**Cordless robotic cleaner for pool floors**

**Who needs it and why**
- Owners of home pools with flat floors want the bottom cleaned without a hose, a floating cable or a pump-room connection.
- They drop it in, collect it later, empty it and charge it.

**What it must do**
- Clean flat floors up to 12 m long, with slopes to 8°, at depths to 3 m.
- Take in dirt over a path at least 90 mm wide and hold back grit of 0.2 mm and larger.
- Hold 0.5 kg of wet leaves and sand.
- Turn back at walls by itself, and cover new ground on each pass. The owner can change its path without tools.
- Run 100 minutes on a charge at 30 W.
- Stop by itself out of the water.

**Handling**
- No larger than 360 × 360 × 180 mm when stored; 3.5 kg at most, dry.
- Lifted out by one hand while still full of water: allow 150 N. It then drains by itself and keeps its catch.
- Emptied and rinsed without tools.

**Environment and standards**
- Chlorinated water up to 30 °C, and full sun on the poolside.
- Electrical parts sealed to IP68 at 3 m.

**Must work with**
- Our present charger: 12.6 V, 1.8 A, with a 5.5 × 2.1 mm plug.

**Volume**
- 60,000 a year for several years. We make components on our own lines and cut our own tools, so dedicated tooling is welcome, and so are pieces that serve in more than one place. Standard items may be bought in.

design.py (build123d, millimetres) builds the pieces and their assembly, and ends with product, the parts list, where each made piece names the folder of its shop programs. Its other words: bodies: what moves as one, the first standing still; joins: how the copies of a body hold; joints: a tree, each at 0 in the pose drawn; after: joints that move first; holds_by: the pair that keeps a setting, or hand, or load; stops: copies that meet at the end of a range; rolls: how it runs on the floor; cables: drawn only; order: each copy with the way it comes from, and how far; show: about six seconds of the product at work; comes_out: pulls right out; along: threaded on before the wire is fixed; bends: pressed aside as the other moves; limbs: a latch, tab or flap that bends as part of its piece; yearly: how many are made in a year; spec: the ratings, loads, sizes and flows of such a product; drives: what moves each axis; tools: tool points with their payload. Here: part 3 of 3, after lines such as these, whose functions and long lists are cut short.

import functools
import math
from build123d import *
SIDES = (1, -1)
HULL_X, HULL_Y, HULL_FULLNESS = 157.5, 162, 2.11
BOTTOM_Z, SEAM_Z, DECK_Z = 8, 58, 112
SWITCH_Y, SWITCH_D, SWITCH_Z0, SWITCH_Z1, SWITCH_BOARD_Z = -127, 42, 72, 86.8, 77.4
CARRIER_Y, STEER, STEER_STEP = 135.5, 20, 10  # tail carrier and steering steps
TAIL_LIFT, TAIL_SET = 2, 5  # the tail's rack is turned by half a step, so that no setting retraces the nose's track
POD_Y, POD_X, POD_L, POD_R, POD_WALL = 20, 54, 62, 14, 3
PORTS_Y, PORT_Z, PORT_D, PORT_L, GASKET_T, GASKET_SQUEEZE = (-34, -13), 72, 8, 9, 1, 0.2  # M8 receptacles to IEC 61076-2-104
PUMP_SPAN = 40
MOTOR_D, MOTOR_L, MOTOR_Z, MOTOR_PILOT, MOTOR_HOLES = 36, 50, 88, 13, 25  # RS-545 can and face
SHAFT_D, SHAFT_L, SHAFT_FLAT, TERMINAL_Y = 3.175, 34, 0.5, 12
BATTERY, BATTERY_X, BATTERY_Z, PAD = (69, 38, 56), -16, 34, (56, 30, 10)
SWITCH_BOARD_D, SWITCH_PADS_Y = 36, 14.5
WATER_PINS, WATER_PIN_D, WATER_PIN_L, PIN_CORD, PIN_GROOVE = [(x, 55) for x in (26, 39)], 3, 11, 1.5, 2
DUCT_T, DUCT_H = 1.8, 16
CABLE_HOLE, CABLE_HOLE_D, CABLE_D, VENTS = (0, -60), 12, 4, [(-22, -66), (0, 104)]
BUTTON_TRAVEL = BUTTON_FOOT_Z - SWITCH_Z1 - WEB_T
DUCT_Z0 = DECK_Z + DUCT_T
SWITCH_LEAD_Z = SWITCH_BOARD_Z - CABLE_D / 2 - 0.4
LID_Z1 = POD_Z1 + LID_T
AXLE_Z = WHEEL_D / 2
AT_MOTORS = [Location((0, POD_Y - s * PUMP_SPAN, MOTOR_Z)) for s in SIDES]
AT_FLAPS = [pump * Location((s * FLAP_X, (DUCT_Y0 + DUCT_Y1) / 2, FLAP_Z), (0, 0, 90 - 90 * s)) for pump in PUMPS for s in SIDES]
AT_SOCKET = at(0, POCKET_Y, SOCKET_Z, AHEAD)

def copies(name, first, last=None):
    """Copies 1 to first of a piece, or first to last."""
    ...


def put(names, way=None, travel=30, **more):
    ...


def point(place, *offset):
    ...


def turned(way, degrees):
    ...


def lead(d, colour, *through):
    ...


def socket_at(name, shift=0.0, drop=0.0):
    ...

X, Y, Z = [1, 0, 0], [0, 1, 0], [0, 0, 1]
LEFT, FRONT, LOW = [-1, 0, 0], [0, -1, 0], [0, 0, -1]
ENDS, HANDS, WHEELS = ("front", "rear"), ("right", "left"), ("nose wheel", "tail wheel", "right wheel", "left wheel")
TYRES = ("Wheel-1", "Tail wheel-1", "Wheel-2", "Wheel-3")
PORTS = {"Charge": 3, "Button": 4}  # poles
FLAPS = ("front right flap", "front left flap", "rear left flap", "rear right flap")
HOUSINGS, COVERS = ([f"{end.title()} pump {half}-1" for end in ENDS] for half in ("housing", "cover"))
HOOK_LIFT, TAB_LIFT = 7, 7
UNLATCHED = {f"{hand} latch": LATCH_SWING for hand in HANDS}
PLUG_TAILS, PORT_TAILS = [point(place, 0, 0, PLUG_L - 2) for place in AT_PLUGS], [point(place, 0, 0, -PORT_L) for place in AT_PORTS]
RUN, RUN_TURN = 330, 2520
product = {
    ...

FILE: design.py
    # Rails: VBAT 11.1 V from the pack through the 4 A fuse F1, 2.5 A for the one pump that runs, which is started softly;
    #        +3V3, 80 mA at most, from U1 (30 V in) for controller, magnetometer, lamps and buzzer;
    #        12.6 V, 1.8 A from the charging socket through the switch Q4 and Q5, which the controller U2 closes only while it reads 12 to 13 V there
    #        and the pack is between 0 and 45 C. Open, the switch blocks both ways, so that the socket's pins are dead in the water.
    # Front motor: Q1 with flywheel diode D2, socket J3. Rear motor: Q2 with D3, socket J4. Both return through the shunt R1; neither has a brake or an encoder.
    # Button and lamps: four-core lead to the four-pole receptacle, and on to J5. Charging socket: lead to the three-pole receptacle, and on to J2.
    # Water pins: two wires with push-on sleeves to J6, pulsed through C7, which passes no direct current. Pack thermistor: third wire of J1.
    # Travel: the magnetometer U3 sees the right wheel's magnet turn; when that stops, at a wall or anything else, the pumps change over.
    # The buzzer sounds through the wall, as the pod can have no opening.
    # There is no stop button: the button, dry water pins, stall current or a low pack make the controller U2 cut both motors.
    "cables": [
        # the wires from the tub to the board lie in loops beside the bay, long enough to be plugged with the lid 90 mm up
        *(lead(d, colour, ((BATTERY_X + BATTERY[0] / 2, POD_Y + shift, 46), X), ((40 - shift, POD_Y + 20, 46), Y), ((40 - shift, POD_Y + 42, 45), Y), ((40 - shift, POD_Y + 51, 53), Z),
               ((40 - shift, POD_Y + 42, 61), FRONT), ((38 - shift, POD_Y + 20, 56), FRONT), (socket_at("battery", shift, 17), Z), (socket_at("battery", shift), Z))
          for d, colour, shift in ((2, "red", -3.96), (1.2, "white", 0), (2, "black", 3.96))),
        *(lead(1.8, colour, (point(motor, 2, s * TERMINAL_Y, -MOTOR_L - 3), X), (point(motor, 16, s * TERMINAL_Y, -MOTOR_L - 3), X),
               (point(motor, 27, s * 9, -MOTOR_L + 9), Z), (socket_at(f"{end} motor", s * 1.98, 13), Z), (socket_at(f"{end} motor", s * 1.98), Z))
          for end, motor in zip(ENDS, AT_MOTORS) for s, colour in zip(SIDES, ("black", "red"))),
        lead(CABLE_D, "black", (point(AT_SOCKET, 0, 0, -11.5), Y), ((*CABLE_HOLE, DECK_Z + 0.5), LOW), ((*CABLE_HOLE, 90), LOW), ((14, CABLE_HOLE[1], 76), X), ((80, -54, PORT_Z), X),
             ((108, -32, PORT_Z), Y), (PLUG_TAILS[0], LEFT)),
        lead(CABLE_D, "grey", ((0, SWITCH_Y + SWITCH_PADS_Y, SWITCH_LEAD_Z), Y), ((0, -100, SWITCH_LEAD_Z), Y), ((22, -78, 73), X), ((80, -70, PORT_Z), X),
             ((120, -20, PORT_Z), Y), (PLUG_TAILS[1], LEFT)),
        lead(2.4, "red", (PORT_TAILS[0], LEFT), ((43, POD_Y + PORTS_Y[0] + 5, 63), LOW), ((46, -16, 42), FRONT), ((46, -26, 39), FRONT), ((44, -35, 47), Z), ((41, -26, 56), Y),
             (socket_at("charge", 0, 18), Z), (socket_at("charge"), Z)),
        lead(2.4, "grey", (PORT_TAILS[1], LEFT), ((43, POD_Y + PORTS_Y[1] + 5, 63), LOW), ((42, 0, 45), FRONT), ((38, -14, 38), FRONT), ((35, -23, 46), Z), ((35, -10, 54), Y),
             (socket_at("button", 0, 18), Z), (socket_at("button"), Z)),
        *(lead(1, "blue", ((x, POD_Y + y, LID_Z1 - WATER_PIN_L), LOW), ((x, POD_Y + y, 68), LOW), (socket_at("water", s * 1.25, 15), Z), (socket_at("water", s * 1.25), Z))
          for (x, y), s in zip(WATER_PINS, (-1, 1))),
    ],
    "order": [
        *({"group": f"{end} drive", "steps": [
            put(f"Seal collar-{k}"), put(f"Lip seal-{2 * k - 1}", Z), put(f"Lip seal-{2 * k}", Z), put([f"Pump motor-{k}", f"Motor shaft-{k}"], LOW, 45),
            put(copies("Motor screw", 2 * k - 1, 2 * k), Z), put(f"Collar ring-{k}", Z)]} for k, end in enumerate(ENDS, 1)),
        {"group": "lid", "steps": [
            put("Pod lid-1"), put(copies("Pin ring", 2), Z), put(copies("Water pin", 2), Z), put("@front drive", LOW, 50), put("@rear drive", LOW, 50), put(copies("Screw", 3, 6), LOW, 60),
            put("Main board-1", LOW, 60), put(copies("Screw", 7, 9), LOW, 60)]},
        # the pod is shut and tested for leaks on the bench; both outside leads plug into it later
        {"group": "pod", "steps": [
            put("Pod tub-1"), put(copies("Receptacle gasket", 2), X), put([f"{name} receptacle-1" for name in PORTS], X), put(copies("Receptacle nut", 2), LEFT, 15),
            put("Desiccant-1", Z, 70), put("Battery-1", Z, 70), put("Battery pad-1", Z), put("Pod ring-1", Z), put("@lid", Z, 70), put(copies("Long screw", 7, 16), LOW, 80)]},
        {"group": "switch", "steps": [
            put("Switch housing-1"), put("Switch board-1", LOW), put(copies("Switch board screw", 2), LOW), put("Potting-1", in_place="poured"), put("Diaphragm-1", Z)]},
        {"group": "door", "steps": [put("Charge door-1"), put("Socket plug-1", Y)]},
        {"group": "front band", "steps": [put("Front band-1"), put("Charging socket-1", FRONT, 40), put("Socket nut-1", Y), put("@door", FRONT), put("Door pin-1", X, 40)]},
        {"group": "handle", "steps": [put("Handle-1"), put("Handle pin-1", LEFT), put("Handle pin-2", X)]},
        {"group": "top", "steps": [
            put("Dome-1"), put("Right panel-1", X, 60), put("Left panel-1", LEFT, 60), put(["Button-1", "Light bar-1"], LOW, 65), put("@switch", LOW, 40), put(copies("Long screw", 17, 20), LOW, 45),
            put("@pod", LOW, 75), put(copies("Screw", 10, 13), LOW, 80), put("Button plug-1", path=[[12, 0, 0], [0, 0, -40]]), put(HOUSINGS, Z), put(copies("Impeller", 2), Z), put(copies("Outlet flap", 4), Z),
            # the charging lead's plug passes the band's hole, the socket's nut and the deck's hole, before the grommet closes that
            put(COVERS, Z), put(copies("Screw", 14, 21), Z), put("@front band", Z, 35), put("Charge plug-1", path=[[12, 0, 0], [0, 0, -40]]), put("Grommet-1", Z, 50),
            put("Rear band-1", Z, 35), put("Top panel-1", Z), put("@handle", Z),
            put("Cap-1", Z, 70), put(copies("Long screw", 6), LOW, 110)]},
        *({"group": f"{end} carrier", "steps": [put(f"Carrier-{k}"), put(tyre, LOW, 40), put(f"Axle-{k}", way, 40)]} for k, (end, tyre, way) in enumerate(zip(ENDS, TYRES, (X, turned(LEFT, TAIL_SET))), 1)),
        {"group": "right wheel", "steps": [put("Wheel-2"), put("Magnet-1", LEFT)]},
        {"group": "filter", "steps": [put("Filter mesh-1"), put("Filter frame-1", Z)]},
        put("Tray-1"), put("Inlet flap-1", Z, 45), put(copies("Drain flap", 2) + copies("Scraper", 2), LOW, 20), put(copies("Drain strainer", 2), Z, 50),
        put(copies("Ballast", 2), Z, 45), put(copies("Ballast screw", 4), Z, 50),
        put("@front carrier", LOW, 45), put("@rear carrier", LOW, 45), put(copies("Stem washer", 2), Z), put(copies("Screw", 2), Z),
        put("@right wheel", LOW, 40), put("Wheel-3", LOW, 40), put("Axle-3", X, 70), put("Axle-4", LEFT, 70), put("@filter", Z, 40), put("@top", Z, 40),
        put("Latch-1", X), put("Latch-2", LEFT), put("Latch pin-1", FRONT, 90), put("Latch pin-2", Y, 90),
    ],
    "show": [
        {"move": {"button": BUTTON_TRAVEL}, "seconds": 0.2}, {"light": True, "move": {"button": 0}, "seconds": 0.2},
        {"move": {"rear pump": 360, "rear left flap": 70, "rear right flap": 70, "inlet flap": 60}, "seconds": 0.3},
        {"move": {"rear pump": RUN_TURN, "roll": -RUN}, "seconds": 1.4, "steady": True},
        {"move": {"rear left flap": 0, "rear right flap": 0}, "seconds": 0.2},
        {"move": {"front pump": 360, "front left flap": 70, "front right flap": 70}, "seconds": 0.3},
        {"move": {"front pump": RUN_TURN, "roll": 0, "tail wheel": -round(math.degrees(RUN / (AXLE_Z - TAIL_LIFT)))}, "seconds": 1.4, "steady": True},
        {"move": {"front left flap": 0, "front right flap": 0, "inlet flap": 0, "handle": 90, "door": 90}, "seconds": 0.8},
        {"move": {"right hook": HOOK_LIFT, "left hook": HOOK_LIFT, "front tab": TAB_LIFT}, "seconds": 0.1}, {"move": {**UNLATCHED, "front steering": STEER}, "seconds": 0.5},
        {"move": {"open": 110}, "seconds": 1},
    ],
    "spec": {
        "size": [2 * HULL_X + 5, 2 * HULL_Y, 162],
        "grams": 3100,
        "volts": 11.1, "watts": 30, "ip": 68, "run_hours": 1.67,
        "loads": [{"on": pin, "newtons": 75, "way": Z} for pin in copies("Handle pin", 2)],  # 150 N on the raised handle, as it leaves the pool full of water
        "flows": [{"of": "water", "bar": 0.05, "in": [0, 120, 80], "out": [math.copysign(82, place.position.X), POD_Y + end * (PUMP_SPAN + 10), DUCT_Z0 + DUCT_H / 2],
                   "open": {flap: 70}, "bore": 8} for flap, place, end in zip(FLAPS, AT_FLAPS, (-1, -1, 1, 1))],
    },
}
